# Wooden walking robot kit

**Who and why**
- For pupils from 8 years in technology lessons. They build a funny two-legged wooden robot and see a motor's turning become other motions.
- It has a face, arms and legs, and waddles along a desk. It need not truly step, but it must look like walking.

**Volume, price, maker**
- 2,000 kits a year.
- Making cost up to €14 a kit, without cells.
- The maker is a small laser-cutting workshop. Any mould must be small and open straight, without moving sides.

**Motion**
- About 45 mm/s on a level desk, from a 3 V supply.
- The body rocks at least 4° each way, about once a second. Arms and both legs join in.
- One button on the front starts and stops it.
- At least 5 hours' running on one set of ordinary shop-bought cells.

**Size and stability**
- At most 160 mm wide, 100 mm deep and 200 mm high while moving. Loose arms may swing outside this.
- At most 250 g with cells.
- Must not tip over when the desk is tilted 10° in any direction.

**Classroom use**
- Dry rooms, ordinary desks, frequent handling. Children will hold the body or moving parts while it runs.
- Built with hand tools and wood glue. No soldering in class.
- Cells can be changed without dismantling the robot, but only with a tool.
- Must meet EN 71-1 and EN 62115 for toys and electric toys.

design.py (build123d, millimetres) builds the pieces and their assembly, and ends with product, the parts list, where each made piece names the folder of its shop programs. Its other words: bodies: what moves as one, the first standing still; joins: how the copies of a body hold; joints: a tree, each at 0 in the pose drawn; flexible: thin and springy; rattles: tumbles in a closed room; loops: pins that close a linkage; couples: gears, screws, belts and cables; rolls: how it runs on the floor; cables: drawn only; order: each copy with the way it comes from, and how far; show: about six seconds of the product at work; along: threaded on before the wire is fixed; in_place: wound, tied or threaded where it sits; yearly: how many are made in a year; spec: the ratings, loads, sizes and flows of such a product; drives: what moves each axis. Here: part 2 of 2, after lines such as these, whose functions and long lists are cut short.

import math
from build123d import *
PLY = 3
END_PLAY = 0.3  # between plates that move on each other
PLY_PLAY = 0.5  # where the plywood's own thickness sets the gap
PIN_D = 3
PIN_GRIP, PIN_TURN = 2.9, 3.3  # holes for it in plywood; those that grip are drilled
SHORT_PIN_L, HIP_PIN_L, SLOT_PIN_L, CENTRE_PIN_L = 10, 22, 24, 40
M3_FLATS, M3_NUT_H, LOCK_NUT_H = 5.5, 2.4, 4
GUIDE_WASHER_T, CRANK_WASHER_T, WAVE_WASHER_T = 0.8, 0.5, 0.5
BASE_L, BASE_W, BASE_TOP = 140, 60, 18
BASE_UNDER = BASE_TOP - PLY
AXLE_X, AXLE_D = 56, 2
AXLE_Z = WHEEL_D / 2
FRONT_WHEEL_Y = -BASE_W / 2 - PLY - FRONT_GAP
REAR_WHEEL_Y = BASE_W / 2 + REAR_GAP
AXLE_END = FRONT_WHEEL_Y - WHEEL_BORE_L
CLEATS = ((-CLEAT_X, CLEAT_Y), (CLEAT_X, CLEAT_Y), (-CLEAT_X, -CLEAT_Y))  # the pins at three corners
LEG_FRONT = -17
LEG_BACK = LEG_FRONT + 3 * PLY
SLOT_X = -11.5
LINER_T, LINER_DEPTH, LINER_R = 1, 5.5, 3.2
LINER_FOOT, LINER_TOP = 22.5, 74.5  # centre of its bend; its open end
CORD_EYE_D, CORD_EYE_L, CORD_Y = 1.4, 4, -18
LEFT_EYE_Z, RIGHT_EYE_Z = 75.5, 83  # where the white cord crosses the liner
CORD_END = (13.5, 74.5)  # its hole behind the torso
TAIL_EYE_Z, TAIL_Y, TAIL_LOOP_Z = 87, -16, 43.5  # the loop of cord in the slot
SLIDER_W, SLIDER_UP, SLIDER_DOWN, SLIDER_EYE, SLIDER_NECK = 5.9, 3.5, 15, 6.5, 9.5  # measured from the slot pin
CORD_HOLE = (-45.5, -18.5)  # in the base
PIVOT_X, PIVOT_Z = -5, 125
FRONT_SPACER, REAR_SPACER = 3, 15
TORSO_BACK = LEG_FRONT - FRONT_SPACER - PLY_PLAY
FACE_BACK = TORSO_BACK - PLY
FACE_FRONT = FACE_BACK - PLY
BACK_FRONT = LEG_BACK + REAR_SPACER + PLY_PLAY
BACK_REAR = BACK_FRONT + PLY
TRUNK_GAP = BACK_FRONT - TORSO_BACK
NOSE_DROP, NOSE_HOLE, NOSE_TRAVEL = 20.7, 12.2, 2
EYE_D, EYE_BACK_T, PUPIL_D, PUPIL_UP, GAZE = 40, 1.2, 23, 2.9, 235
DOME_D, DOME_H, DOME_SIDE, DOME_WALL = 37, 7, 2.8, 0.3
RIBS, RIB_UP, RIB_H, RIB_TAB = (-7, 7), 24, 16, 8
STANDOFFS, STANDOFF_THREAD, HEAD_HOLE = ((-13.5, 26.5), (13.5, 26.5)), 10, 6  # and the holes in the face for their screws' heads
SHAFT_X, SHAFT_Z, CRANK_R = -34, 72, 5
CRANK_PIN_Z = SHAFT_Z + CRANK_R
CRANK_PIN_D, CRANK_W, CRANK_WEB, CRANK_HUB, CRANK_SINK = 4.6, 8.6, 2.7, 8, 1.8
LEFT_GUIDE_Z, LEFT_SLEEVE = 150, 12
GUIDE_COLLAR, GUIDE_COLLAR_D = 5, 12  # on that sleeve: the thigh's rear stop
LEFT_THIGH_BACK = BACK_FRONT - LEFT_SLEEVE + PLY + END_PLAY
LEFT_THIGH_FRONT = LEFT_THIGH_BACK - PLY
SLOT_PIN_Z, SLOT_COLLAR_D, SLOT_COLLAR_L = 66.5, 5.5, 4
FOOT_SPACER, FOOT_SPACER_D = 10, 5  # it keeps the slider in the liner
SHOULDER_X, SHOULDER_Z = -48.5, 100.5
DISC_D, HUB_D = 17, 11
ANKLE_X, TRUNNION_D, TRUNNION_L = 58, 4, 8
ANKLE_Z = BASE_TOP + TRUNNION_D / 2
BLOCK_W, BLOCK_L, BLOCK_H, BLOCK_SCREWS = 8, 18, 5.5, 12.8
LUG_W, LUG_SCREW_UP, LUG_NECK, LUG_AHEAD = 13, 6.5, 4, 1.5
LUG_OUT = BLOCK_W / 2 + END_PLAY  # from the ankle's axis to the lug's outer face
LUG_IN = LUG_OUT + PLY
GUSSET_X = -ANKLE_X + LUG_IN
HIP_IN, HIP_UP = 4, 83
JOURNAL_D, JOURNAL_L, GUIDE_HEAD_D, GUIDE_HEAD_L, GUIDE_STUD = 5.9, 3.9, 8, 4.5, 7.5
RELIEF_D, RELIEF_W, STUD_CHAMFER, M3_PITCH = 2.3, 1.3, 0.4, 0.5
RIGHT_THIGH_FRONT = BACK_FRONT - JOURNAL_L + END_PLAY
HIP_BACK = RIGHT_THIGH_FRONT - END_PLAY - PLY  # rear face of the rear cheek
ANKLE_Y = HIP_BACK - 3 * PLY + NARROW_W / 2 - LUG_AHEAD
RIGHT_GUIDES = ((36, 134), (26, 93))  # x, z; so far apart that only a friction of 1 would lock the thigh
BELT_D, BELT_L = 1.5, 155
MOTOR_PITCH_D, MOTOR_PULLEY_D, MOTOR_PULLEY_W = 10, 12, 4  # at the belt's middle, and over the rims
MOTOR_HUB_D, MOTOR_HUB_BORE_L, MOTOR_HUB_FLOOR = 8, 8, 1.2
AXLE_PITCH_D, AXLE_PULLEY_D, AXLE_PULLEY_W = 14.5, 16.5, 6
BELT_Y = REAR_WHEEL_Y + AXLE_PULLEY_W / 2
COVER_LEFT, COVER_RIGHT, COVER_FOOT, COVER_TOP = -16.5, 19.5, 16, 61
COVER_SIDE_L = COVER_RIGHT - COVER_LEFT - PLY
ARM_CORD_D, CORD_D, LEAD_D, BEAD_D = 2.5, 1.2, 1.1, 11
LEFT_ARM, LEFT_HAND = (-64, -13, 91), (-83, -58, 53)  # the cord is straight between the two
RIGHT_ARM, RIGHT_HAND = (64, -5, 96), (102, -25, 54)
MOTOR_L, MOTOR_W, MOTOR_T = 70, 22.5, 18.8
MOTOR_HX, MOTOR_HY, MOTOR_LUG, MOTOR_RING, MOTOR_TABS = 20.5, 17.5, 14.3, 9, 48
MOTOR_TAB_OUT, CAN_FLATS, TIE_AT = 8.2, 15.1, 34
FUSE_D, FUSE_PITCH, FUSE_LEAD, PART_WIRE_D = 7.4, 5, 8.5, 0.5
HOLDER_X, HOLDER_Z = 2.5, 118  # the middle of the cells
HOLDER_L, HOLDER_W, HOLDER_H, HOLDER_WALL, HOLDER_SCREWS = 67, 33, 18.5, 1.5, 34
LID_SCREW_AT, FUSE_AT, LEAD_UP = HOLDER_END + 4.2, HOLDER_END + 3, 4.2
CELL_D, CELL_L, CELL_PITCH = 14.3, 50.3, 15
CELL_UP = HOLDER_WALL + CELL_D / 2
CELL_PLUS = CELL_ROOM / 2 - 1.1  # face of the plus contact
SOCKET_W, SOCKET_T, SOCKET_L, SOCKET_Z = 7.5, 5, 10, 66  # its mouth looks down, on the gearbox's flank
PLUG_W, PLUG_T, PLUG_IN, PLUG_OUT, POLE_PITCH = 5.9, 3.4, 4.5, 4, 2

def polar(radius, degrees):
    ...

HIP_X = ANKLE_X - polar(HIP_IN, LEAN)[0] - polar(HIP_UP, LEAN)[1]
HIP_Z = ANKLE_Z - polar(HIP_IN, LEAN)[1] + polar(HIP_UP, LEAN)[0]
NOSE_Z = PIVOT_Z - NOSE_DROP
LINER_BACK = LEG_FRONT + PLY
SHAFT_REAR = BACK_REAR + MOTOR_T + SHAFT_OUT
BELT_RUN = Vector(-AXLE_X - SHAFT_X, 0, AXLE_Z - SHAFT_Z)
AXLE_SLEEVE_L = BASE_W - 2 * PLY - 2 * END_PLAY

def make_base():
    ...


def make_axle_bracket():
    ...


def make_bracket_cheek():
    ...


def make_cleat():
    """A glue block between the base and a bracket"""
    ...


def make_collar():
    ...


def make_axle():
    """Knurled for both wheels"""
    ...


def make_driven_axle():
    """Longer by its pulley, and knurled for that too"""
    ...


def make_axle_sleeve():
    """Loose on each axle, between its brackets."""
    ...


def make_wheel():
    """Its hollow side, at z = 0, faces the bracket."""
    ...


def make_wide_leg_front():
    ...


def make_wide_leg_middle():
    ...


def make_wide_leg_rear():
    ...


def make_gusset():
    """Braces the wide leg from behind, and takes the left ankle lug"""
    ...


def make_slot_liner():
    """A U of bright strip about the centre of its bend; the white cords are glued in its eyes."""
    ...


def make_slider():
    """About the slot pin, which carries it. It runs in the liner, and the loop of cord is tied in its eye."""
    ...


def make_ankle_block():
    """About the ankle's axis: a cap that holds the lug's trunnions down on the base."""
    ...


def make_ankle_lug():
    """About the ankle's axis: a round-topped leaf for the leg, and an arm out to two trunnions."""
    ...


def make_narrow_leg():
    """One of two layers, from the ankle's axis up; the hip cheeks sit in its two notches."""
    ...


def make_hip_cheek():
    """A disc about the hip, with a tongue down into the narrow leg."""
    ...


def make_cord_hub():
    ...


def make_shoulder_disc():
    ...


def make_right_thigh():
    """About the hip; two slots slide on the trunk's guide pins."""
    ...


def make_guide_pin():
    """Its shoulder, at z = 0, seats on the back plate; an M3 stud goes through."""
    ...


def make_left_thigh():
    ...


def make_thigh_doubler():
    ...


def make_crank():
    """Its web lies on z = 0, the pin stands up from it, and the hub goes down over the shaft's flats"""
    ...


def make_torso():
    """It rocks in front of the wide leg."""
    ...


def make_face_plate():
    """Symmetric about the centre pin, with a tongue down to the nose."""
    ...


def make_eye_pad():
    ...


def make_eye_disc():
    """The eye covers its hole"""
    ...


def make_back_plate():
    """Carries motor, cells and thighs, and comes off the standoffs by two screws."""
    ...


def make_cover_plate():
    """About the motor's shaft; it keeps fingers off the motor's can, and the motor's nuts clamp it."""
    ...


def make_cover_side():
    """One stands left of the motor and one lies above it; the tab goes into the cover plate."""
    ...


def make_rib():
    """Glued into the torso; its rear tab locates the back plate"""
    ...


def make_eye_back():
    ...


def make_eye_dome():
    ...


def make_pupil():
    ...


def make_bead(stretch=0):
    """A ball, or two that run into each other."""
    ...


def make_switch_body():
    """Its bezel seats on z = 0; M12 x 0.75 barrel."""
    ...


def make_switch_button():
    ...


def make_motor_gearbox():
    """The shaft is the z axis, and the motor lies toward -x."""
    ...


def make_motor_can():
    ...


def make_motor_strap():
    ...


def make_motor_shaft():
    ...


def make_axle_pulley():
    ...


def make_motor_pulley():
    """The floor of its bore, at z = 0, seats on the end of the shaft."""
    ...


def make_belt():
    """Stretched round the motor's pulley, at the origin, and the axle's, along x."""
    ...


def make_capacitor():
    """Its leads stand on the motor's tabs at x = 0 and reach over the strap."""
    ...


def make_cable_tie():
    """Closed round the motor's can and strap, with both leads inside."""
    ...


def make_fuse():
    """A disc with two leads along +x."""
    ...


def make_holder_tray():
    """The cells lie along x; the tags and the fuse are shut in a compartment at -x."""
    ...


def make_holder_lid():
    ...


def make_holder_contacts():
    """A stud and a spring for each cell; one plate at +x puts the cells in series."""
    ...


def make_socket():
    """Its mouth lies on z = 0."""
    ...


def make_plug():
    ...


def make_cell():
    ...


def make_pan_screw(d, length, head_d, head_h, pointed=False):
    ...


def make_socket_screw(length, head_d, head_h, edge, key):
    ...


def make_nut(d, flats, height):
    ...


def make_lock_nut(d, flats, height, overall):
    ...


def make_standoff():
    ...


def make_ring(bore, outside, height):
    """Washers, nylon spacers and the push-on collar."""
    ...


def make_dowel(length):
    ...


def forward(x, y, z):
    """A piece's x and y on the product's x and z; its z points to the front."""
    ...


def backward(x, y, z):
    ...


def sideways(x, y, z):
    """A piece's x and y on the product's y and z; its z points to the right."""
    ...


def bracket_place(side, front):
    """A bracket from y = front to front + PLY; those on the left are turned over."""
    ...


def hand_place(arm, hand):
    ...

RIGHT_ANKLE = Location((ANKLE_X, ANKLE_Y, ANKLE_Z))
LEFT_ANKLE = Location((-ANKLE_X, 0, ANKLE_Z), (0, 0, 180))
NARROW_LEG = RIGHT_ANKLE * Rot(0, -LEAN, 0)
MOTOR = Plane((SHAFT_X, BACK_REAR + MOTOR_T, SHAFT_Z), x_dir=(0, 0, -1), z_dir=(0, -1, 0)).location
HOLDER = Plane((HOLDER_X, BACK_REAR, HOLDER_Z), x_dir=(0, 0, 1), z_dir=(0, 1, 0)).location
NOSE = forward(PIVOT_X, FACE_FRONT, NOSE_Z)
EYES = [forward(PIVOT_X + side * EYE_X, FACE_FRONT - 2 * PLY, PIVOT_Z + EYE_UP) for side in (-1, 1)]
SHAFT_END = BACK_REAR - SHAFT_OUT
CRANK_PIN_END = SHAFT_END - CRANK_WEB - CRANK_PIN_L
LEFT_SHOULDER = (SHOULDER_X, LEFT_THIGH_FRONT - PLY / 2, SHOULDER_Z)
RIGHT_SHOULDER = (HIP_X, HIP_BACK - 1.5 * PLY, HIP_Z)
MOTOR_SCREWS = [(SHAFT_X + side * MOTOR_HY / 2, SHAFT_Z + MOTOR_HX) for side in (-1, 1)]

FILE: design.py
COVER_SIDES = [Location((SHAFT_X + COVER_LEFT, BACK_REAR + MOTOR_T, SHAFT_Z + COVER_TOP - COVER_SIDE_L / 2), (0, 90, 0)),
               Location((SHAFT_X + COVER_RIGHT - COVER_SIDE_L / 2, BACK_REAR + MOTOR_T, SHAFT_Z + COVER_TOP - PLY))]
STANDOFF_PLACES = [(PIVOT_X + x, PIVOT_Z + up) for x, up in STANDOFFS]
CENTRE_PIN_END = BACK_REAR - PLY_PLAY - CENTRE_PIN_L
SLOT_PIN_END = LEFT_THIGH_BACK + PLY - SLOT_PIN_L
SLIDER_BACK = LEFT_THIGH_FRONT - FOOT_SPACER - PLY_PLAY
FUSE = HOLDER * Plane((FUSE_AT, -(CELL_PITCH + FUSE_PITCH) / 2, LEAD_UP + FUSE_LEAD), x_dir=(0, 0, -1), z_dir=(1, 0, 0)).location
SOCKET = Location((SHAFT_X + (MOTOR_W + SOCKET_T) / 2, BACK_REAR + MOTOR_T / 2, SOCKET_Z))
HOLDER_HOLES = [(HOLDER_X, HOLDER_Z + side * HOLDER_SCREWS / 2) for side in (-1, 1)]

if __name__ == "__main__":
    bracket, cheek, collar, sleeve, wheel = make_axle_bracket(), make_bracket_cheek(), make_collar(), make_axle_sleeve(), make_wheel()
    cleat, block, lug, narrow_leg, hip_cheek = make_cleat(), make_ankle_block(), make_ankle_lug(), make_narrow_leg(), make_hip_cheek()
    hub, guide_pin, rib, eye_disc, cell = make_cord_hub(), make_guide_pin(), make_rib(), make_eye_disc(), make_cell()
    eye_pad, eye_back, eye_dome, pupil = make_eye_pad(), make_eye_back(), make_eye_dome(), make_pupil()
    lock_nut, m2_nut = make_lock_nut(3, M3_FLATS, M3_NUT_H, LOCK_NUT_H), make_lock_nut(2, 4, 1.6, 2.2)
    thrust_washer, wave_washer, short_pin = make_ring(2.2, 5, 0.3), make_ring(3.2, 7, WAVE_WASHER_T), make_dowel(SHORT_PIN_L)
    short_screw, block_screw = (make_pan_screw(2, length, 3.8, 1.65, pointed=True) for length in (6, 7))
    button_screw, ankle_screw = (make_socket_screw(length, 5.7, 1.65, 1.4, 2) for length in (12, 14))
    standoff_screw, long_screw, motor_screw = (make_pan_screw(3, length, 5.6, 2.4) for length in (8, 25, 30))
    holder_screw, standoff, cover_side = make_pan_screw(2, 8, 4, 1.6), make_standoff(), make_cover_side()
    assembly = Compound(children=[
        Location((0, 0, BASE_UNDER)) * make_base(),  # Base-1
        *[bracket_place(side, y) * bracket for side in (-1, 1) for y in (-BASE_W / 2, BASE_W / 2 - PLY)],  # Axle bracket
        *[bracket_place(side, -BASE_W / 2 - PLY) * cheek for side in (-1, 1)],  # Bracket cheek
        backward(-AXLE_X, AXLE_END, AXLE_Z) * make_driven_axle(),  # Driven axle-1
        backward(AXLE_X, AXLE_END, AXLE_Z) * make_axle(),  # Axle-1
        *[place(x, y, AXLE_Z) * wheel for x, rear in ((-AXLE_X, REAR_WHEEL_Y + AXLE_PULLEY_W), (AXLE_X, REAR_WHEEL_Y)) for place, y in ((forward, FRONT_WHEEL_Y), (backward, rear))],  # Wheel
        *[place(side * AXLE_X, y, AXLE_Z) * thrust_washer for side in (-1, 1) for place, y in ((backward, FRONT_WHEEL_Y), (forward, REAR_WHEEL_Y))],  # Thrust washer
        *[forward(side * AXLE_X, AXLE_SLEEVE_L / 2, AXLE_Z) * sleeve for side in (-1, 1)],  # Axle sleeve
        backward(-AXLE_X, BELT_Y, AXLE_Z) * make_axle_pulley(),  # Axle pulley-1
        backward(SHAFT_X, SHAFT_REAR, SHAFT_Z) * make_motor_pulley(),  # Motor pulley-1
        backward(SHAFT_X, SHAFT_REAR + MOTOR_HUB_FLOOR, SHAFT_Z) * short_screw,  # Pulley screw-1
        Plane((SHAFT_X, BELT_Y, SHAFT_Z), x_dir=BELT_RUN, z_dir=(0, 1, 0)).location * make_belt(),  # Belt-1
        *[Location((x, y, BASE_UNDER - PLY)) * cleat for x, y in CLEATS],  # Cleat
        *[Location((x, y, BASE_TOP + PLY - SHORT_PIN_L)) * short_pin for x, y in CLEATS],  # Short pin
        *[Location((x, y, BASE_TOP)) * collar for x, y in CLEATS],  # Dark collar
        forward(SLOT_X, LEG_FRONT + PLY, BASE_TOP) * make_wide_leg_front(),  # Wide leg front-1
        forward(SLOT_X, LEG_BACK - PLY, BASE_TOP) * make_wide_leg_middle(),  # Wide leg middle-1
        forward(SLOT_X, LEG_BACK, BASE_TOP) * make_wide_leg_rear(),  # Wide leg rear-1
        forward(SLOT_X, LINER_BACK, BASE_TOP + LINER_FOOT) * make_slot_liner(),  # Slot liner-1
        forward(SLOT_X, SLIDER_BACK, SLOT_PIN_Z) * make_slider(),  # Slider-1
        sideways(GUSSET_X, 0, BASE_TOP) * make_gusset(),  # Gusset-1
        *[ankle * block for ankle in (LEFT_ANKLE, RIGHT_ANKLE)],  # Ankle block
        *[ankle * Location((0, side * BLOCK_SCREWS / 2, BASE_UNDER - ANKLE_Z), (180, 0, 0)) * block_screw for ankle in (LEFT_ANKLE, RIGHT_ANKLE) for side in (-1, 1)],  # Block screw
        *[ankle * lug for ankle in (LEFT_ANKLE, NARROW_LEG)],  # Ankle lug
        LEFT_ANKLE * sideways(-LUG_OUT, 0, LUG_SCREW_UP) * button_screw,  # Button screw-1
        NARROW_LEG * sideways(-LUG_OUT, 0, LUG_SCREW_UP) * ankle_screw,  # Ankle screw-1
        *[ankle * sideways(-LUG_IN - layers * PLY, 0, LUG_SCREW_UP) * Rot(X=180) * lock_nut for ankle, layers in ((LEFT_ANKLE, 1), (NARROW_LEG, 2))],  # Lock nut
        *[NARROW_LEG * sideways(-LUG_IN - layer * PLY, LUG_AHEAD, 0) * narrow_leg for layer in (1, 2)],  # Narrow leg
        *[NARROW_LEG * forward(-HIP_IN, y - ANKLE_Y, HIP_UP) * hip_cheek for y in (HIP_BACK - 2 * PLY, HIP_BACK)],  # Hip cheek
        forward(HIP_X, HIP_BACK - PLY, HIP_Z) * hub,  # Cord hub-1
        backward(HIP_X, HIP_BACK - 4 * PLY, HIP_Z) * make_dowel(HIP_PIN_L),  # Hip pin-1
        forward(HIP_X, HIP_BACK - 3 * PLY, HIP_Z) * collar,  # Dark collar-4
        *[backward(HIP_X, y, HIP_Z) * collar for y in (HIP_BACK, RIGHT_THIGH_FRONT + PLY + END_PLAY)],  # Collar
        forward(HIP_X, RIGHT_THIGH_FRONT + PLY, HIP_Z) * make_right_thigh(),  # Right thigh-1
        forward(PIVOT_X, TORSO_BACK, PIVOT_Z) * make_torso(),  # Torso-1
        forward(PIVOT_X, FACE_BACK, PIVOT_Z) * make_face_plate(),  # Face plate-1
        forward(PIVOT_X, BACK_REAR, PIVOT_Z) * make_back_plate(),  # Back plate-1
        *[sideways(PIVOT_X + x - PLY / 2, (TORSO_BACK + BACK_FRONT) / 2, PIVOT_Z + RIB_UP) * rib for x in RIBS],  # Rib
        *[backward(x, TORSO_BACK, z) * standoff for x, z in STANDOFF_PLACES],  # Standoff
        *[forward(x, FACE_BACK, z) * standoff_screw for x, z in STANDOFF_PLACES],  # Standoff screw
        backward(PIVOT_X, CENTRE_PIN_END, PIVOT_Z) * make_dowel(CENTRE_PIN_L),  # Centre pin-1
        backward(PIVOT_X, CENTRE_PIN_END, PIVOT_Z) * collar,  # Collar-3
        forward(PIVOT_X, LEG_FRONT, PIVOT_Z) * make_ring(3.2, 6, FRONT_SPACER),  # Front spacer-1
        backward(PIVOT_X, LEG_BACK, PIVOT_Z) * make_ring(3.2, 6, REAR_SPACER),  # Rear spacer-1
        *[eye * Pos(0, 0, -2 * PLY) * eye_pad for eye in EYES],  # Eye pad
        *[eye * Pos(0, 0, -PLY) * eye_disc for eye in EYES],  # Eye disc
        *[eye * eye_back for eye in EYES],  # Eye back
        *[eye * Pos(0, 0, EYE_BACK_T) * eye_dome for eye in EYES],  # Eye dome
        *[eye * Pos(*polar((DOME_D - PUPIL_D) / 2 - 0.05, GAZE), PUPIL_UP) * pupil for eye in EYES],  # Pupil
        NOSE * make_switch_body(),  # Switch body-1
        NOSE * make_switch_button(),  # Nose button-1
        backward(PIVOT_X, TORSO_BACK, NOSE_Z) * make_nut(12, 14, 2),  # Switch nut-1
        *[forward(x, BACK_FRONT, z) * guide_pin for x, z in RIGHT_GUIDES],  # Guide pin
        *[backward(x, BACK_REAR, z) * Rot(Z=30) * lock_nut for x, z in RIGHT_GUIDES],  # Lock nut
        *[backward(x, BACK_REAR, z) * button_screw for x, z in STANDOFF_PLACES],  # Button screw
        backward(SHAFT_X, BACK_REAR, LEFT_GUIDE_Z) * long_screw,  # Guide screw-1
        forward(SHAFT_X, BACK_FRONT, LEFT_GUIDE_Z) * make_ring(3.2, 6, LEFT_SLEEVE),  # Guide sleeve-1
        forward(SHAFT_X, BACK_FRONT, LEFT_GUIDE_Z) * make_ring(6.4, GUIDE_COLLAR_D, GUIDE_COLLAR),  # Guide collar-1
        forward(SHAFT_X, BACK_FRONT - LEFT_SLEEVE, LEFT_GUIDE_Z) * make_ring(3.2, 9, GUIDE_WASHER_T),  # Guide washer-1
        forward(SHAFT_X, BACK_FRONT - LEFT_SLEEVE - GUIDE_WASHER_T, LEFT_GUIDE_Z) * lock_nut,  # Lock nut-5
        MOTOR * make_motor_gearbox(),  # Gearbox-1
        MOTOR * Pos(0, 0, MOTOR_T / 2) * make_motor_can(),  # Motor can-1
        MOTOR * make_motor_strap(),  # Motor strap-1
        MOTOR * make_motor_shaft(),  # Motor shaft-1
        *[forward(x, BACK_FRONT, z) * motor_screw for x, z in MOTOR_SCREWS],  # Motor screw
        forward(SHAFT_X, BACK_REAR + MOTOR_T + PLY, SHAFT_Z) * make_cover_plate(),  # Cover plate-1
        *[place * cover_side for place in COVER_SIDES],  # Cover side
        *[backward(x, BACK_REAR + MOTOR_T + PLY, z) * wave_washer for x, z in MOTOR_SCREWS],  # Wave washer
        *[backward(x, BACK_REAR + MOTOR_T + PLY + WAVE_WASHER_T, z) * lock_nut for x, z in MOTOR_SCREWS],  # Nut
        MOTOR * Pos(-MOTOR_TABS - 0.2, 0, MOTOR_T / 2) * make_capacitor(),  # Capacitor-1
        MOTOR * Pos(-TIE_AT, 0, MOTOR_T / 2) * make_cable_tie(),  # Cable tie-1
        forward(SHAFT_X, SHAFT_END, SHAFT_Z) * make_crank(),  # Crank-1
        forward(SHAFT_X, SHAFT_END - CRANK_WEB + CRANK_SINK, SHAFT_Z) * short_screw,  # Crank screw-1
        forward(SHAFT_X, CRANK_PIN_END, CRANK_PIN_Z) * make_ring(2.7, 6, CRANK_WASHER_T),  # Crank washer-1
        forward(SHAFT_X, CRANK_PIN_END - CRANK_WASHER_T, CRANK_PIN_Z) * short_screw,  # Crank screw-2
        forward(SHAFT_X, LEFT_THIGH_BACK, CRANK_PIN_Z) * make_left_thigh(),  # Left thigh-1
        forward(SHAFT_X, LEFT_THIGH_BACK + PLY, CRANK_PIN_Z) * make_thigh_doubler(),  # Thigh doubler-1
        forward(SHOULDER_X, LEFT_THIGH_FRONT, SHOULDER_Z) * hub,  # Cord hub-2
        forward(SHOULDER_X, LEFT_THIGH_FRONT - PLY, SHOULDER_Z) * make_shoulder_disc(),  # Shoulder disc-1
        forward(SHOULDER_X, LEFT_THIGH_BACK + 0.5, SHOULDER_Z) * short_pin,  # Short pin-4
        backward(SLOT_X, LEFT_THIGH_BACK, SLOT_PIN_Z) * hub,  # Foot boss-1
        backward(SLOT_X, SLOT_PIN_END, SLOT_PIN_Z) * make_dowel(SLOT_PIN_L),  # Slot pin-1
        forward(SLOT_X, LEFT_THIGH_FRONT, SLOT_PIN_Z) * make_ring(3.2, FOOT_SPACER_D, FOOT_SPACER),  # Foot spacer-1
        backward(SLOT_X, SLOT_PIN_END, SLOT_PIN_Z) * make_ring(PIN_GRIP, SLOT_COLLAR_D, SLOT_COLLAR_L),  # Slot collar-1
        HOLDER * make_holder_tray(),  # Cell holder-1
        HOLDER * make_holder_contacts(),  # Holder contacts-1
        HOLDER * make_holder_lid(),  # Holder lid-1
        HOLDER * Pos(LID_SCREW_AT, 0, HOLDER_H) * short_screw,  # Lid screw-1
        *[HOLDER * Location((way * (CELL_PLUS - CELL_L), way * CELL_PITCH / 2, CELL_UP), (0, 90 * way, 0)) * cell for way in (1, -1)],  # Cell
        *[backward(x, BACK_REAR + HOLDER_WALL, z) * holder_screw for x, z in HOLDER_HOLES],  # Holder screw
        *[forward(x, BACK_FRONT, z) * m2_nut for x, z in HOLDER_HOLES],  # Holder nut
        FUSE * make_fuse(),  # Fuse-1
        SOCKET * make_socket(),  # Socket-1
        SOCKET * make_plug(),  # Plug-1
        hand_place(LEFT_ARM, LEFT_HAND) * make_bead(BEAD_D / 2),  # Double bead-1
        hand_place(RIGHT_ARM, RIGHT_HAND) * make_bead(),  # Bead-1
    ])


# ---------------------------------------------------------------- product


def made(name, material, finish, **more):
    return {"folder": name.lower().replace(" ", "_"), "material": material, "finish": finish, **more}


def copies(name, *numbers):
    return [f"{name}-{n}" for n in numbers]


def spacer(length, outside=6):
    return {"bought": f"round spacer M3 x {length}, bore 3.2, outside {outside}, nylon", "material": "pa6", "finish": "natural white nylon",
            "grams": round(0.0009 * (outside ** 2 - 3.2 ** 2) * length, 2)}


def hinge(name, on, moves, x, y, z, **more):
    return {"name": name, "type": "hinge", "on": on, "moves": moves, "at": [x, y, z], "axis": [0, -1, 0], **more}


GEAR_MOTOR = "TT gear motor 1:48, 3-6 V, 200 rpm, shaft on both sides"
SWITCH = "latching push button switch 12 mm, red raised cap, 1 A"
CELL_HOLDER = f"battery holder with screwed lid 2 x AA, {HOLDER_L} x {HOLDER_W} x {HOLDER_H}, 3 V"
EYE = "googly eye 40 mm, self-adhesive"
PLYWOOD = ["Base", "Axle bracket", "Bracket cheek", "Cleat", "Wide leg front", "Wide leg middle", "Wide leg rear", "Gusset", "Narrow leg", "Hip cheek",
           "Cord hub", "Shoulder disc", "Collar", "Right thigh", "Left thigh", "Thigh doubler", "Torso", "Face plate", "Eye pad", "Eye disc", "Back plate", "Rib",
           "Cover plate", "Cover side"]
ACETAL = "acetal (POM)"
SWITCH_TAB_Y = FACE_FRONT + 22
MOTOR_Y, MOTOR_TAB_Z, TIE_X, TIE_Z = BACK_REAR + MOTOR_T / 2, SHAFT_Z + MOTOR_TABS, SHAFT_X + 11, SHAFT_Z + TIE_AT
SOCKET_X, SOCKET_TOP, PLUG_END = SOCKET.position.X, SOCKET_Z + SOCKET_L, SOCKET_Z - PLUG_OUT
CORD_KNOT = [SLOT_X, SLIDER_BACK - PLY / 2, SLOT_PIN_Z - SLIDER_EYE]
STRAND = LINER_R - CORD_D / 2 - 0.1  # a strand along the liner's wall, from the slot's centre line
LINER_FRONT = LINER_BACK - LINER_DEPTH
CORD_R = (HUB_D + ARM_CORD_D) / 2
FRONT, BACK, ABOVE, BELOW, LEFT, RIGHT = [0, -1, 0], [0, 1, 0], [0, 0, 1], [0, 0, -1], [-1, 0, 0], [1, 0, 0]


def round_hub(body, centre, angles, turn):
    """Points of an arm's cord where it lies round its hub; turn is 1 for anticlockwise."""
    return [[body, [centre[0] + polar(CORD_R, a)[0], centre[1], centre[2] + polar(CORD_R, a)[1]], [polar(turn, a + 90)[0], 0, polar(turn, a + 90)[1]]] for a in angles]


def through_bead(body, arm, hand, past):
    way = (Vector(hand) - Vector(arm)).normalized()
    return [[body, list(point), list(way)] for point in (Vector(arm), Vector(hand) - way * BEAD_D, Vector(hand) + way * past)]


def to_motor(side):
    """A lead's way up through the cable tie to the front (-1) or rear (1) tab."""
    tab_y = MOTOR_Y + side * (MOTOR_TAB_OUT + 0.2)
    return [["trunk", [TIE_X, MOTOR_Y + side * 5, TIE_Z], ABOVE], ["trunk", [SHAFT_X + 7, tab_y, MOTOR_TAB_Z - 1], [-1, 0, 0.3]], ["trunk", [SHAFT_X + 1, tab_y, MOTOR_TAB_Z], LEFT]]


def in_holder(along, across, up, way):
    return ["trunk", list((HOLDER * Pos(along, across, up)).position), way]


def to_switch(side):
    """A lead's way from the plug, under the back plate and up behind the wide leg, to the left (-1) or right (1) tab."""
    pole, out = MOTOR_Y + side * POLE_PITCH / 2, 1 + side
    return [["trunk", [SOCKET_X, pole, PLUG_END], BELOW], ["trunk", [SOCKET_X + 3, pole - 3, PLUG_END - 4.5], [0.7, -0.7, 0]], ["trunk", [SOCKET_X + 6, pole - 6, PLUG_END + 2], ABOVE],
            ["trunk", [-13 + out, 9, 82], [0, -0.7, 0.7]], ["trunk", [-11 + 2 * out, 3, 95], ABOVE], ["trunk", [PIVOT_X + side * 2.5, SWITCH_TAB_Y, NOSE_Z], FRONT]]


def waddle(n):
    """One turn of the crank."""
    return [{"move": {"crank": 360 * n + 90 * quarter, "left shoulder": swing, "right shoulder": swing}, "seconds": 0.2, "steady": True}
            for quarter, swing in enumerate((-10, 0, 10, 0), 1)]


product = {
    "name": "Wooden walking robot kit",
    "yearly": 2000,
    "pieces": {
        # All wood is poplar, for its low mass; the finishes only name its colour.
        **{name: made(name, "plywood (poplar)", "beech") for name in PLYWOOD},
        "Dark collar": made("Collar", "plywood (poplar)", "walnut"),
        "Foot boss": made("Cord hub", "plywood (poplar)", "beech"),
        "Slot liner": made("Slot liner", "stainless steel 304", "polished stainless steel"),
        "Axle": made("Axle", "stainless steel 303", "stainless steel"),
        "Driven axle": made("Driven axle", "stainless steel 303", "stainless steel"),
        "Axle sleeve": made("Axle sleeve", ACETAL, "#e8d8b8 plastic"),
        "Guide pin": made("Guide pin", "stainless steel 303", "stainless steel",
                          threads=[{"male": True, "d": PIN_D, "pitch": M3_PITCH, "from": [0, 0, -RELIEF_W], "to": [0, 0, -GUIDE_STUD]}]),
        "Wheel": made("Wheel", "PP", "black plastic"),
        "Ankle block": made("Ankle block", "ABS", "#2e160a plastic"),
        "Ankle lug": made("Ankle lug", "ABS", "#2e160a plastic"),
        "Crank": made("Crank", ACETAL, "#e8d8b8 plastic"),
        "Slider": made("Slider", ACETAL, "#e6e0d6 plastic"),
        "Motor pulley": {"bought": f"toy pulley {MOTOR_PULLEY_D} mm for the flatted shaft of a TT gear motor", "material": "acetal", "finish": "white plastic", "grams": 0.6},
        "Axle pulley": {"bought": f"toy pulley {AXLE_PULLEY_D} mm, press fit for a 2 mm shaft", "material": "acetal", "finish": "white plastic", "grams": 1.1},
        "Belt": {"bought": f"round drive belt {BELT_D} mm, endless, {BELT_L} long, rubber 70 Shore A", "material": "rubber EPDM", "finish": "black rubber", "grams": 0.3, "flexible": True},
        "Gearbox": {"bought": GEAR_MOTOR, "material": "abs", "finish": "yellow plastic", "grams": 11},
        "Motor can": {"bought": GEAR_MOTOR, "material": "zinc steel", "finish": "zinc steel", "grams": 17},
        "Motor strap": {"bought": GEAR_MOTOR, "material": "pc", "finish": "clear", "grams": 0.4, "flexible": True},
        "Motor shaft": {"bought": GEAR_MOTOR, "material": "nylon", "finish": "white plastic", "grams": 0.9},
        "Switch body": {"bought": SWITCH, "material": "pa6", "finish": "#c81e14 plastic", "grams": 2.5,
                        "threads": [{"male": True, "d": 12, "pitch": 0.75, "from": [0, 0, 0], "to": [0, 0, -10]}]},
        "Nose button": {"bought": SWITCH, "material": "abs", "finish": "#d82a18 plastic", "grams": 0.5},
        "Switch nut": {"bought": SWITCH, "material": "nickel brass", "finish": "nickel", "grams": 1,
                       "threads": [{"male": False, "d": 12, "pitch": 0.75, "from": [0, 0, 0], "to": [0, 0, 2]}]},
        "Cell holder": {"bought": CELL_HOLDER, "material": "ABS", "finish": "black plastic", "grams": 9.5},
        "Holder lid": {"bought": CELL_HOLDER, "material": "ABS", "finish": "black plastic", "grams": 3.7},
        "Holder contacts": {"bought": CELL_HOLDER, "material": "spring steel, nickel plated", "finish": "nickel", "grams": 1.5, "flexible": True},
        "Cell": {"bought": "CELL AA"},
        "Fuse": {"bought": "resettable PTC fuse, radial, 0.4 A hold, 0.8 A trip", "material": "epoxy, tinned copper", "finish": "#d8a020 plastic", "grams": 0.2},
        "Capacitor": {"bought": "ceramic capacitor 100 nF 50 V, axial", "material": "epoxy, tinned copper", "finish": "#d8a020 plastic", "grams": 0.1},
        "Socket": {"bought": "JST PH wire-to-wire socket, 2 poles, keyed, 2 A, with leads", "material": "pa66", "finish": "natural white nylon", "grams": 0.4},
        "Plug": {"bought": "JST PH plug, 2 poles, keyed, 2 A, with leads", "material": "pa66", "finish": "natural white nylon", "grams": 0.2},
        "Cable tie": {"bought": "cable tie 2.5 x 100, nylon, 80 N", "material": "pa66", "finish": "natural white nylon", "grams": 0.3, "flexible": True},
        "Eye back": {"bought": EYE, "material": "PS", "finish": "white plastic", "grams": 1.5},
        "Eye dome": {"bought": EYE, "material": "PET", "finish": "clear", "grams": 0.6},
        "Pupil": {"bought": EYE, "material": "PS", "finish": "black plastic", "grams": 0.3, "rattles": True},
        "Bead": {"bought": "round craft bead 11 mm, hole 2.6", "material": "acrylic", "finish": "#f0ece2 plastic", "grams": 0.75},
        "Double bead": {"bought": "peanut craft bead 11 x 16 mm, hole 2.6", "material": "acrylic", "finish": "#f0ece2 plastic", "grams": 1.2},
        "Front spacer": spacer(FRONT_SPACER),
        "Rear spacer": spacer(REAR_SPACER),
        "Guide sleeve": spacer(LEFT_SLEEVE),
        "Foot spacer": spacer(FOOT_SPACER, FOOT_SPACER_D),
        "Guide collar": {"bought": f"round spacer M6 x {GUIDE_COLLAR}, bore 6.4, outside {GUIDE_COLLAR_D}, nylon", "material": "pa6", "finish": "natural white nylon", "grams": 0.46},
        "Slot collar": {"bought": f"push-on collar for a 3 mm shaft, {SLOT_COLLAR_D} x {SLOT_COLLAR_L}, soft plastic", "material": "LDPE", "finish": "#b08850 plastic", "grams": 0.05},
        "Standoff": {"bought": f"hexagon standoff M3 x {TRUNK_GAP:.0f}, female-female, 5.5 across flats, aluminium", "material": "aluminium", "finish": "aluminium", "grams": 1.6,
                     "threads": [{"male": False, "d": 3, "pitch": M3_PITCH, "from": [0, 0, end], "to": [0, 0, end + way * STANDOFF_THREAD]} for end, way in ((0, 1), (TRUNK_GAP, -1))]},
        "Guide washer": {"bought": "large or penny washer ISO7093 M3, 9 x 0.8, zinc steel", "material": "mild steel", "finish": "zinc steel", "grams": 0.35},
        "Thrust washer": {"bought": "ISO7089 M2"},
        "Crank washer": {"bought": "ISO7089 M2.5"},
        "Centre pin": {"bought": f"ISO2338 {PIN_D}x{CENTRE_PIN_L}"},
        "Hip pin": {"bought": f"ISO2338 {PIN_D}x{HIP_PIN_L}"},
        "Short pin": {"bought": f"ISO2338 {PIN_D}x{SHORT_PIN_L}"},
        "Slot pin": {"bought": f"ISO2338 {PIN_D}x{SLOT_PIN_L}"},
        "Button screw": {"bought": "ISO7380 M3x12", "finish": "blackened steel"},
        "Ankle screw": {"bought": "ISO7380 M3x14", "finish": "blackened steel"},
        "Standoff screw": {"bought": "ISO7045 M3x8"},
        "Guide screw": {"bought": "ISO7045 M3x25"},
        "Motor screw": {"bought": "ISO7045 M3x30"},
        "Holder screw": {"bought": "ISO7045 M2x8"},
        "Crank screw": {"bought": "TAPPING 2x6"},
        "Block screw": {"bought": "TAPPING 2x7"},
        "Pulley screw": {"bought": "TAPPING 2x6"},
        "Lid screw": {"bought": "TAPPING 2x6"},
        "Wave washer": {"bought": "DIN137 M3"},
        "Nut": {"bought": "ISO10511 M3"},
        "Lock nut": {"bought": "ISO10511 M3"},
        "Holder nut": {"bought": "ISO10511 M2"},
    },
    "bodies": {
        "base": ["Base-1"],
        "trunk": ["Torso-1", "Face plate-1", "Back plate-1", "Switch body-1", "Switch nut-1", "Guide sleeve-1", "Guide collar-1", "Guide washer-1", "Guide screw-1",
                  "Gearbox-1", "Motor can-1", "Motor strap-1", "Cell holder-1", "Holder contacts-1", "Holder lid-1", "Lid screw-1",
                  "Fuse-1", "Capacitor-1", "Socket-1", "Plug-1", "Cable tie-1", "Cover plate-1", *copies("Cover side", 1, 2), *copies("Lock nut", 3, 4, 5), *copies("Button screw", 2, 3),
                  *[copy for name in ("Rib", "Standoff", "Standoff screw", "Eye pad", "Eye disc", "Eye back", "Eye dome", "Pupil", "Guide pin", "Motor screw", "Wave washer",
                                      "Nut", "Cell", "Holder screw", "Holder nut")
                    for copy in copies(name, 1, 2)]],
        "button": ["Nose button-1"],
        "crank": ["Motor shaft-1", "Crank-1", "Crank washer-1", *copies("Crank screw", 1, 2), "Motor pulley-1", "Pulley screw-1"],
        "left thigh": ["Left thigh-1", "Thigh doubler-1", "Foot boss-1", "Cord hub-2", "Shoulder disc-1", "Short pin-4", "Slot pin-1", "Foot spacer-1", "Slot collar-1"],
        "slider": ["Slider-1"],
        "narrow leg": ["Ankle lug-2", "Ankle screw-1", "Lock nut-2", *copies("Narrow leg", 1, 2), *copies("Hip cheek", 1, 2), "Cord hub-1", "Hip pin-1", "Dark collar-4",
                       *copies("Collar", 1, 2)],
        "right thigh": ["Right thigh-1"],
        "left wheels": ["Driven axle-1", "Axle pulley-1", "Axle sleeve-1", *copies("Wheel", 1, 2), *copies("Thrust washer", 1, 2)],
        "right wheels": ["Axle-1", "Axle sleeve-2", *copies("Wheel", 3, 4), *copies("Thrust washer", 3, 4)],
        "belt": ["Belt-1"],
        "left hand": ["Double bead-1"],
        "right hand": ["Bead-1"],
    },

    "joins": [
        *[[cell, "Cell holder-1", "snap"] for cell in copies("Cell", 1, 2)],
        ["Fuse-1", "Holder contacts-1", "solder"],
        ["Capacitor-1", "Motor can-1", "solder"],
        ["Cable tie-1", "Motor can-1", "tie"],
        ["Plug-1", "Socket-1", "press"],
        *[[a, b, "glue"] for a, b in (
            *[(bracket, "Base-1") for bracket in copies("Axle bracket", 1, 2, 3, 4)],
            ("Bracket cheek-1", "Axle bracket-1"), ("Bracket cheek-2", "Axle bracket-3"), ("Cleat-1", "Axle bracket-2"), ("Cleat-2", "Axle bracket-4"),
            ("Cleat-3", "Axle bracket-1"), ("Fuse-1", "Cell holder-1"), ("Socket-1", "Gearbox-1"),
            ("Wide leg front-1", "Wide leg middle-1"), ("Wide leg rear-1", "Wide leg middle-1"), ("Slot liner-1", "Wide leg front-1"), ("Gusset-1", "Wide leg rear-1"),
            *[(copy, "Base-1") for copy in ("Wide leg front-1", "Wide leg middle-1", "Wide leg rear-1", "Gusset-1")],
            ("Narrow leg-1", "Narrow leg-2"), *[(cheek, "Narrow leg-1") for cheek in copies("Hip cheek", 1, 2)],
            ("Thigh doubler-1", "Left thigh-1"), ("Foot boss-1", "Left thigh-1"), ("Face plate-1", "Torso-1"),
            ("Cover side-1", "Cover plate-1"), ("Cover side-2", "Cover plate-1"), ("Cover side-2", "Cover side-1"),
            *[(rib, "Torso-1") for rib in copies("Rib", 1, 2)],
            *[pair for n in (1, 2) for pair in ((f"Eye pad-{n}", "Face plate-1"), (f"Eye disc-{n}", f"Eye pad-{n}"), (f"Eye back-{n}", f"Eye disc-{n}"))])],
        *[[pin, copy, "press"] for pin, held in (
            ("Driven axle-1", ["Wheel-1", "Wheel-2", "Axle pulley-1"]), ("Axle-1", ["Wheel-3", "Wheel-4"]),
            *[(f"Short pin-{n}", [f"Dark collar-{n}", "Base-1", f"Cleat-{n}"]) for n in (1, 2, 3)],
            ("Hip pin-1", ["Dark collar-4", "Hip cheek-1", "Cord hub-1", "Hip cheek-2", "Collar-1", "Collar-2"]),
            ("Short pin-4", ["Shoulder disc-1", "Cord hub-2", "Left thigh-1"]),
            ("Slot pin-1", ["Left thigh-1", "Foot boss-1", "Slot collar-1"]),
            ("Centre pin-1", ["Collar-3", "Wide leg front-1", "Wide leg middle-1", "Wide leg rear-1"])) for copy in held],
    ],
    "joints": [
        # The crank sets the ranges: rock 5 degrees each way, slide 10.8 mm, hip 6.5 each way, ankle 1.5 each way.
        hinge("rock", "base", "trunk", PIVOT_X, LEG_BACK - 1.5 * PLY, PIVOT_Z),
        hinge("crank", "trunk", "crank", SHAFT_X, BACK_REAR + MOTOR_T / 2, SHAFT_Z),
        {"name": "slide", "type": "slide", "on": "base", "moves": "slider", "at": [SLOT_X, SLIDER_BACK - PLY / 2, SLOT_PIN_Z], "axis": ABOVE},
        hinge("slot pin", "slider", "left thigh", SLOT_X, SLIDER_BACK - PLY / 2, SLOT_PIN_Z),
        hinge("ankle", "base", "narrow leg", ANKLE_X, ANKLE_Y, ANKLE_Z),
        hinge("hip", "narrow leg", "right thigh", HIP_X, RIGHT_THIGH_FRONT + PLY / 2, HIP_Z),
        hinge("left axle", "base", "left wheels", -AXLE_X, 0, AXLE_Z),
        hinge("right axle", "base", "right wheels", AXLE_X, 0, AXLE_Z),
        # The belt's two runs swing about the axle as the trunk carries the motor's pulley to and fro; it stretches along them.
        hinge("belt", "base", "belt", -AXLE_X, BELT_Y, AXLE_Z),
        hinge("left shoulder", "left thigh", "left hand", *LEFT_SHOULDER, slack=True),
        hinge("right shoulder", "narrow leg", "right hand", *RIGHT_SHOULDER, slack=True),
        {"name": "nose", "type": "slide", "on": "trunk", "moves": "button", "at": [PIVOT_X, FACE_FRONT, NOSE_Z], "axis": BACK, "range": [0, NOSE_TRAVEL]},
    ],
    "loops": [
        {"between": ["belt", "crank"], "type": "slot", "along": list(BELT_RUN.normalized()), "at": [SHAFT_X, BELT_Y, SHAFT_Z], "axis": FRONT},
        {"between": ["left thigh", "trunk"], "type": "slot", "along": ABOVE, "at": [SHAFT_X, LEFT_THIGH_BACK, LEFT_GUIDE_Z], "axis": FRONT},
        {"between": ["left thigh", "crank"], "at": [SHAFT_X, LEFT_THIGH_BACK - PLY / 2, CRANK_PIN_Z], "axis": FRONT},
        *[{"between": ["right thigh", "trunk"], "type": "slot", "along": ABOVE, "at": [x, RIGHT_THIGH_FRONT + PLY / 2, z], "axis": FRONT} for x, z in RIGHT_GUIDES],
    ],
    # The belt pulls with 1 N a side. It carries 7 N mm to the axle, which asks 2, and slips if the wheels are held.
    "couples": [{"follows": "left axle", "drive": "crank", "between": ["Axle pulley-1", "Motor pulley-1"], "belt": "Belt-1"}],
    "rolls": {"along": LEFT, "wheels": [["left axle", "Wheel-1", "Wheel-2"], ["right axle", "Wheel-3", "Wheel-4"]], "driven_by": "left axle"},
    # At 3 V, behind the fuse's 0.7 ohm, the motor gives about 90 rpm free and 0.03 N m stalled.
    "drives": [{"joint": "crank", "by": ["Gearbox-1", "Motor shaft-1"], "rated": 0.01, "peak": 0.03, "speed": 540}],
    # One rail: 3 V from two AA cells, 0.2 A running and 0.42 A stalled, in 28 AWG leads that all ride on the trunk.
    # Plus, PTC fuse inside the holder, red lead, socket and plug, nose switch (1 A; it is the only stop), plug and socket, red lead,
    # motor with 100 nF across it, black lead, minus. No board, brake or sensor. With the plug drawn, the back comes away from the front.
    "cables": [
        {"d": LEAD_D, "finish": "red plastic", "through": [
            in_holder(FUSE_AT, -CELL_PITCH / 2 - FUSE_PITCH, LEAD_UP, LEFT), in_holder(FUSE_AT, -HOLDER_W / 2, LEAD_UP, LEFT),
            ["trunk", [SOCKET_X, MOTOR_Y - POLE_PITCH / 2, SOCKET_TOP], BELOW]]},
        *[{"d": LEAD_D, "finish": "red plastic", "through": to_switch(side)} for side in (-1, 1)],
        {"d": LEAD_D, "finish": "red plastic", "through": [
            ["trunk", [SOCKET_X, MOTOR_Y + POLE_PITCH / 2, SOCKET_TOP], ABOVE], ["trunk", [-19, MOTOR_Y + 5, 94], ABOVE], *to_motor(1)]},
        {"d": LEAD_D, "finish": "black plastic", "through": [
            in_holder(FUSE_AT + 4.5, CELL_PITCH / 2, CELL_UP - 0.2, FRONT), in_holder(FUSE_AT + 4.8, 0, LEAD_UP, LEFT), in_holder(FUSE_AT + 4, -HOLDER_W / 2, LEAD_UP, LEFT),
            ["trunk", [-19, MOTOR_Y - 5, 94], ABOVE], *to_motor(-1)]},
        # The white cords are trim and carry nothing. One hangs slack from a knot under the base, through the liner, to its hole in the wide leg.
        {"d": CORD_D, "finish": "white fabric", "through": [
            ["base", [*CORD_HOLE, BASE_UNDER], ABOVE], ["base", [*CORD_HOLE, BASE_TOP + 2], ABOVE], ["base", [-34, CORD_Y, 48.5], [0.53, 0, 0.85]],
            *[["base", [SLOT_X + side * (LINER_R + LINER_T / 2), CORD_Y, z], [0.7, 0, 0.7]] for side, z in ((-1, LEFT_EYE_Z), (1, RIGHT_EYE_Z))],
            ["base", [SLOT_X + CORD_END[0], LEG_FRONT + 1, BASE_TOP + CORD_END[1]], BACK]]},
        # The other hangs from the slider in a loop that takes up the stroke, and ends in the liner's upper eye.
        {"d": CORD_D, "finish": "white fabric", "through": [
            ["slider", CORD_KNOT, FRONT], ["slider", [SLOT_X - STRAND, CORD_Y - PLY_PLAY, SLOT_PIN_Z - SLIDER_NECK - 2], BELOW], ["base", [SLOT_X, LINER_FRONT, TAIL_LOOP_Z], RIGHT],
            *[["base", [SLOT_X + (SLOT_COLLAR_D + CORD_D) / 2 + 0.1, LINER_FRONT - CORD_D / 2 - 0.1, z], ABOVE] for z in (SLOT_PIN_Z - SLIDER_DOWN + 3, SLOT_PIN_Z)],
            ["base", [SLOT_X + 0.5, TAIL_Y, LEFT_EYE_Z + 3], [-0.3, 0, 1]],
            ["base", [SLOT_X - LINER_R - LINER_T / 2, TAIL_Y, TAIL_EYE_Z], [-0.7, 0, 0.7]]]},
        # The arms: braided cord, tied round the hubs between the shoulder discs and knotted below the beads.
        {"d": ARM_CORD_D, "finish": "white fabric", "through": [
            *round_hub("left thigh", LEFT_SHOULDER, (230, 300, 10, 80, 150), 1), *through_bead("left hand", LEFT_ARM, LEFT_HAND, BEAD_D)]},
        {"d": ARM_CORD_D, "finish": "white fabric", "through": [
            *round_hub("narrow leg", RIGHT_SHOULDER, (320, 250, 180, 110, 40), -1), *through_bead("right hand", RIGHT_ARM, RIGHT_HAND, BEAD_D / 2)]},
    ],
    "order": [
        {"put": ["Base-1"]},
        {"put": copies("Ankle lug", 1, 2), "from": ABOVE, "travel": 20},
        {"put": copies("Ankle block", 1, 2), "from": ABOVE, "travel": 20},
        {"put": copies("Block screw", 1, 2, 3, 4), "from": BELOW, "travel": 15},
        {"group": "wide leg", "steps": [
            {"put": ["Wide leg middle-1"]},
            {"put": ["Centre pin-1"], "from": FRONT, "travel": 30},
            # The workshop glues the liner into the front layer, and the white cords into its eyes.
            {"group": "leg front", "steps": [
                {"put": ["Wide leg front-1"]},
                {"put": ["Slot liner-1"], "from": FRONT, "travel": 15}]},
            {"put": ["@leg front"], "from": FRONT, "travel": 20},
            {"put": ["Wide leg rear-1"], "from": BACK, "travel": 25},
            {"put": ["Gusset-1"], "from": BACK, "travel": 10}]},
        {"put": ["@wide leg"], "from": ABOVE, "travel": 25},
        {"put": ["Button screw-1"], "from": LEFT, "travel": 20},
        {"put": ["Lock nut-1"], "from": RIGHT, "travel": 10},
        {"put": copies("Axle bracket", 1, 2, 3, 4), "from": BELOW, "travel": 20},
        {"put": copies("Cleat", 1, 2, 3), "from": BELOW, "travel": 20},
        {"put": copies("Short pin", 1, 2, 3), "from": ABOVE, "travel": 15},
        {"put": copies("Dark collar", 1, 2, 3), "from": ABOVE, "travel": 10},
        {"put": copies("Bracket cheek", 1, 2), "from": FRONT, "travel": 12},
        {"put": copies("Axle sleeve", 1, 2), "from": BELOW, "travel": 20},
        {"put": ["Driven axle-1", "Axle-1"], "from": BACK, "travel": 85},
        *[{"put": copies("Thrust washer", *numbers), "from": way, "travel": 15} for numbers, way in (((1, 3), FRONT), ((2, 4), BACK))],
        {"put": ["Axle pulley-1"], "from": BACK, "travel": 15},
        *[{"put": copies("Wheel", *numbers), "from": way, "travel": 12} for numbers, way in (((1, 3), FRONT), ((2, 4), BACK))],
        {"group": "narrow leg", "steps": [
            {"put": ["Narrow leg-1"]},
            {"put": ["Narrow leg-2"], "from": list(NARROW_LEG.x_axis.direction * -1), "travel": 10},
            {"put": copies("Hip cheek", 1, 2), "from": list(NARROW_LEG.z_axis.direction), "travel": 15},
            {"put": ["Cord hub-1"], "from": ABOVE, "travel": 20},
            {"put": ["Hip pin-1"], "from": FRONT, "travel": 25},
            {"put": ["Dark collar-4"], "from": FRONT, "travel": 10},
            {"put": ["Collar-1"], "from": BACK, "travel": 20}]},
        {"put": ["@narrow leg"], "from": list(NARROW_LEG.x_axis.direction * -1), "travel": 15},
        {"put": ["Ankle screw-1"], "from": list(NARROW_LEG.x_axis.direction), "travel": 20},
        {"put": ["Lock nut-2"], "from": list(NARROW_LEG.x_axis.direction * -1), "travel": 10},
        {"group": "front", "steps": [
            {"put": ["Torso-1"]},
            {"put": copies("Standoff screw", 1, 2), "from": FRONT, "travel": 15},
            {"put": copies("Standoff", 1, 2), "from": BACK, "travel": 15},
            {"put": ["Face plate-1"], "from": FRONT, "travel": 10},
            # The plug's two leads are soldered to the switch on the bench; the plug goes ahead of it through hole and nut.
            {"put": ["Switch body-1", "Nose button-1"], "from": FRONT, "travel": 30},
            {"put": ["Switch nut-1"], "from": BACK, "travel": 25},
            {"put": copies("Rib", 1, 2), "from": BACK, "travel": 15},
            *[{"put": copies(name, 1, 2), "from": FRONT, "travel": 10} for name in ("Eye pad", "Eye disc")]]},
        {"put": ["Front spacer-1"], "from": FRONT, "travel": 20},
        {"put": ["@front"], "from": FRONT, "travel": 40},
        {"put": ["Collar-3"], "from": FRONT, "travel": 10},
        {"put": ["Rear spacer-1"], "from": BACK, "travel": 25},
        {"group": "holder", "steps": [
            {"put": ["Cell holder-1", "Holder contacts-1"]},
            {"put": ["Fuse-1"], "from": BACK, "travel": 20}]},
        {"group": "back", "steps": [
            {"put": ["Gearbox-1", "Motor can-1", "Motor strap-1", "Motor shaft-1"]},
            {"put": ["Capacitor-1"], "from": ABOVE, "travel": 10},
            # The workshop solders motor, socket and holder together here, while all tabs lie open, and glues on the socket.
            {"put": ["Socket-1"], "from": RIGHT, "travel": 10},
            {"put": ["Cable tie-1"], "in_place": "tied"},
            {"put": ["Back plate-1"], "from": FRONT, "travel": 20},
            {"put": ["@holder"], "from": BACK, "travel": 15},
            {"put": copies("Holder screw", 1, 2), "from": BACK, "travel": 30},
            {"put": copies("Holder nut", 1, 2), "from": FRONT, "travel": 10},
            {"put": copies("Motor screw", 1, 2), "from": FRONT, "travel": 30},
            {"group": "cover", "steps": [
                {"put": ["Cover plate-1"]},
                *[{"put": [copy], "from": FRONT, "travel": 25} for copy in copies("Cover side", 1, 2)]]},
            {"put": ["@cover"], "from": BACK, "travel": 30},
            *[{"put": copies(name, 1, 2), "from": BACK, "travel": 10} for name in ("Wave washer", "Nut")],
            {"put": ["Motor pulley-1", "Guide screw-1"], "from": BACK, "travel": 30},
            {"put": ["Pulley screw-1"], "from": BACK, "travel": 10},
            {"put": ["Right thigh-1", "Crank-1", "Guide sleeve-1"], "from": FRONT, "travel": 25},
            {"put": [*copies("Guide pin", 1, 2), "Crank screw-1", "Guide collar-1"], "from": FRONT, "travel": 25},
            {"put": copies("Lock nut", 3, 4), "from": BACK, "travel": 10},
            {"group": "left thigh", "steps": [
                {"put": ["Left thigh-1"]},
                {"put": ["Slot pin-1", "Short pin-4"], "from": FRONT, "travel": 15},
                {"put": ["Foot boss-1", "Thigh doubler-1"], "from": BACK, "travel": 10},
                {"put": ["Cord hub-2"], "from": FRONT, "travel": 10},
                {"put": ["Shoulder disc-1"], "from": FRONT, "travel": 10}]},
            {"put": ["@left thigh"], "from": FRONT, "travel": 20},
            {"put": ["Crank washer-1", "Guide washer-1"], "from": FRONT, "travel": 15},
            {"put": ["Crank screw-2", "Lock nut-5"], "from": FRONT, "travel": 15}]},
        {"put": ["@back"], "from": BACK, "travel": 40},
        {"put": [*copies("Button screw", 2, 3), "Collar-2"], "from": BACK, "travel": 15},
        *[{"put": [copy], "from": FRONT, "travel": 25} for copy in ("Foot spacer-1", "Slider-1", "Slot collar-1")],
        {"put": ["Plug-1"], "from": BELOW, "travel": 10},
        {"put": ["Belt-1"], "in_place": "wound"},
        *[{"put": [f"Eye back-{n}", f"Eye dome-{n}", f"Pupil-{n}"], "from": FRONT, "travel": 10} for n in (1, 2)],
        # The cords are tied here, before the beads go on, and knotted below them after.
        {"put": ["Double bead-1", "Bead-1"], "from": BELOW, "travel": 20},
        {"put": copies("Cell", 1, 2), "from": BACK, "travel": 20},
        {"put": ["Holder lid-1"], "from": ABOVE, "travel": 70},
        {"put": ["Lid screw-1"], "from": BACK, "travel": 10},
    ],
    "show": [
        {"move": {"nose": NOSE_TRAVEL}, "seconds": 0.4},
        *[phase for n in range(6) for phase in waddle(n)],
        {"move": {"nose": 0}, "seconds": 0.4},
    ],
    "spec": {"grams": 238, "size": [None, None, 175], "volts": 3,
             "work": [{"drive": "crank", "by": "motor", "out": "left axle", "travel": round(360 * MOTOR_PITCH_D / AXLE_PITCH_D), "newtons": 3, "rated": 10}]},
}
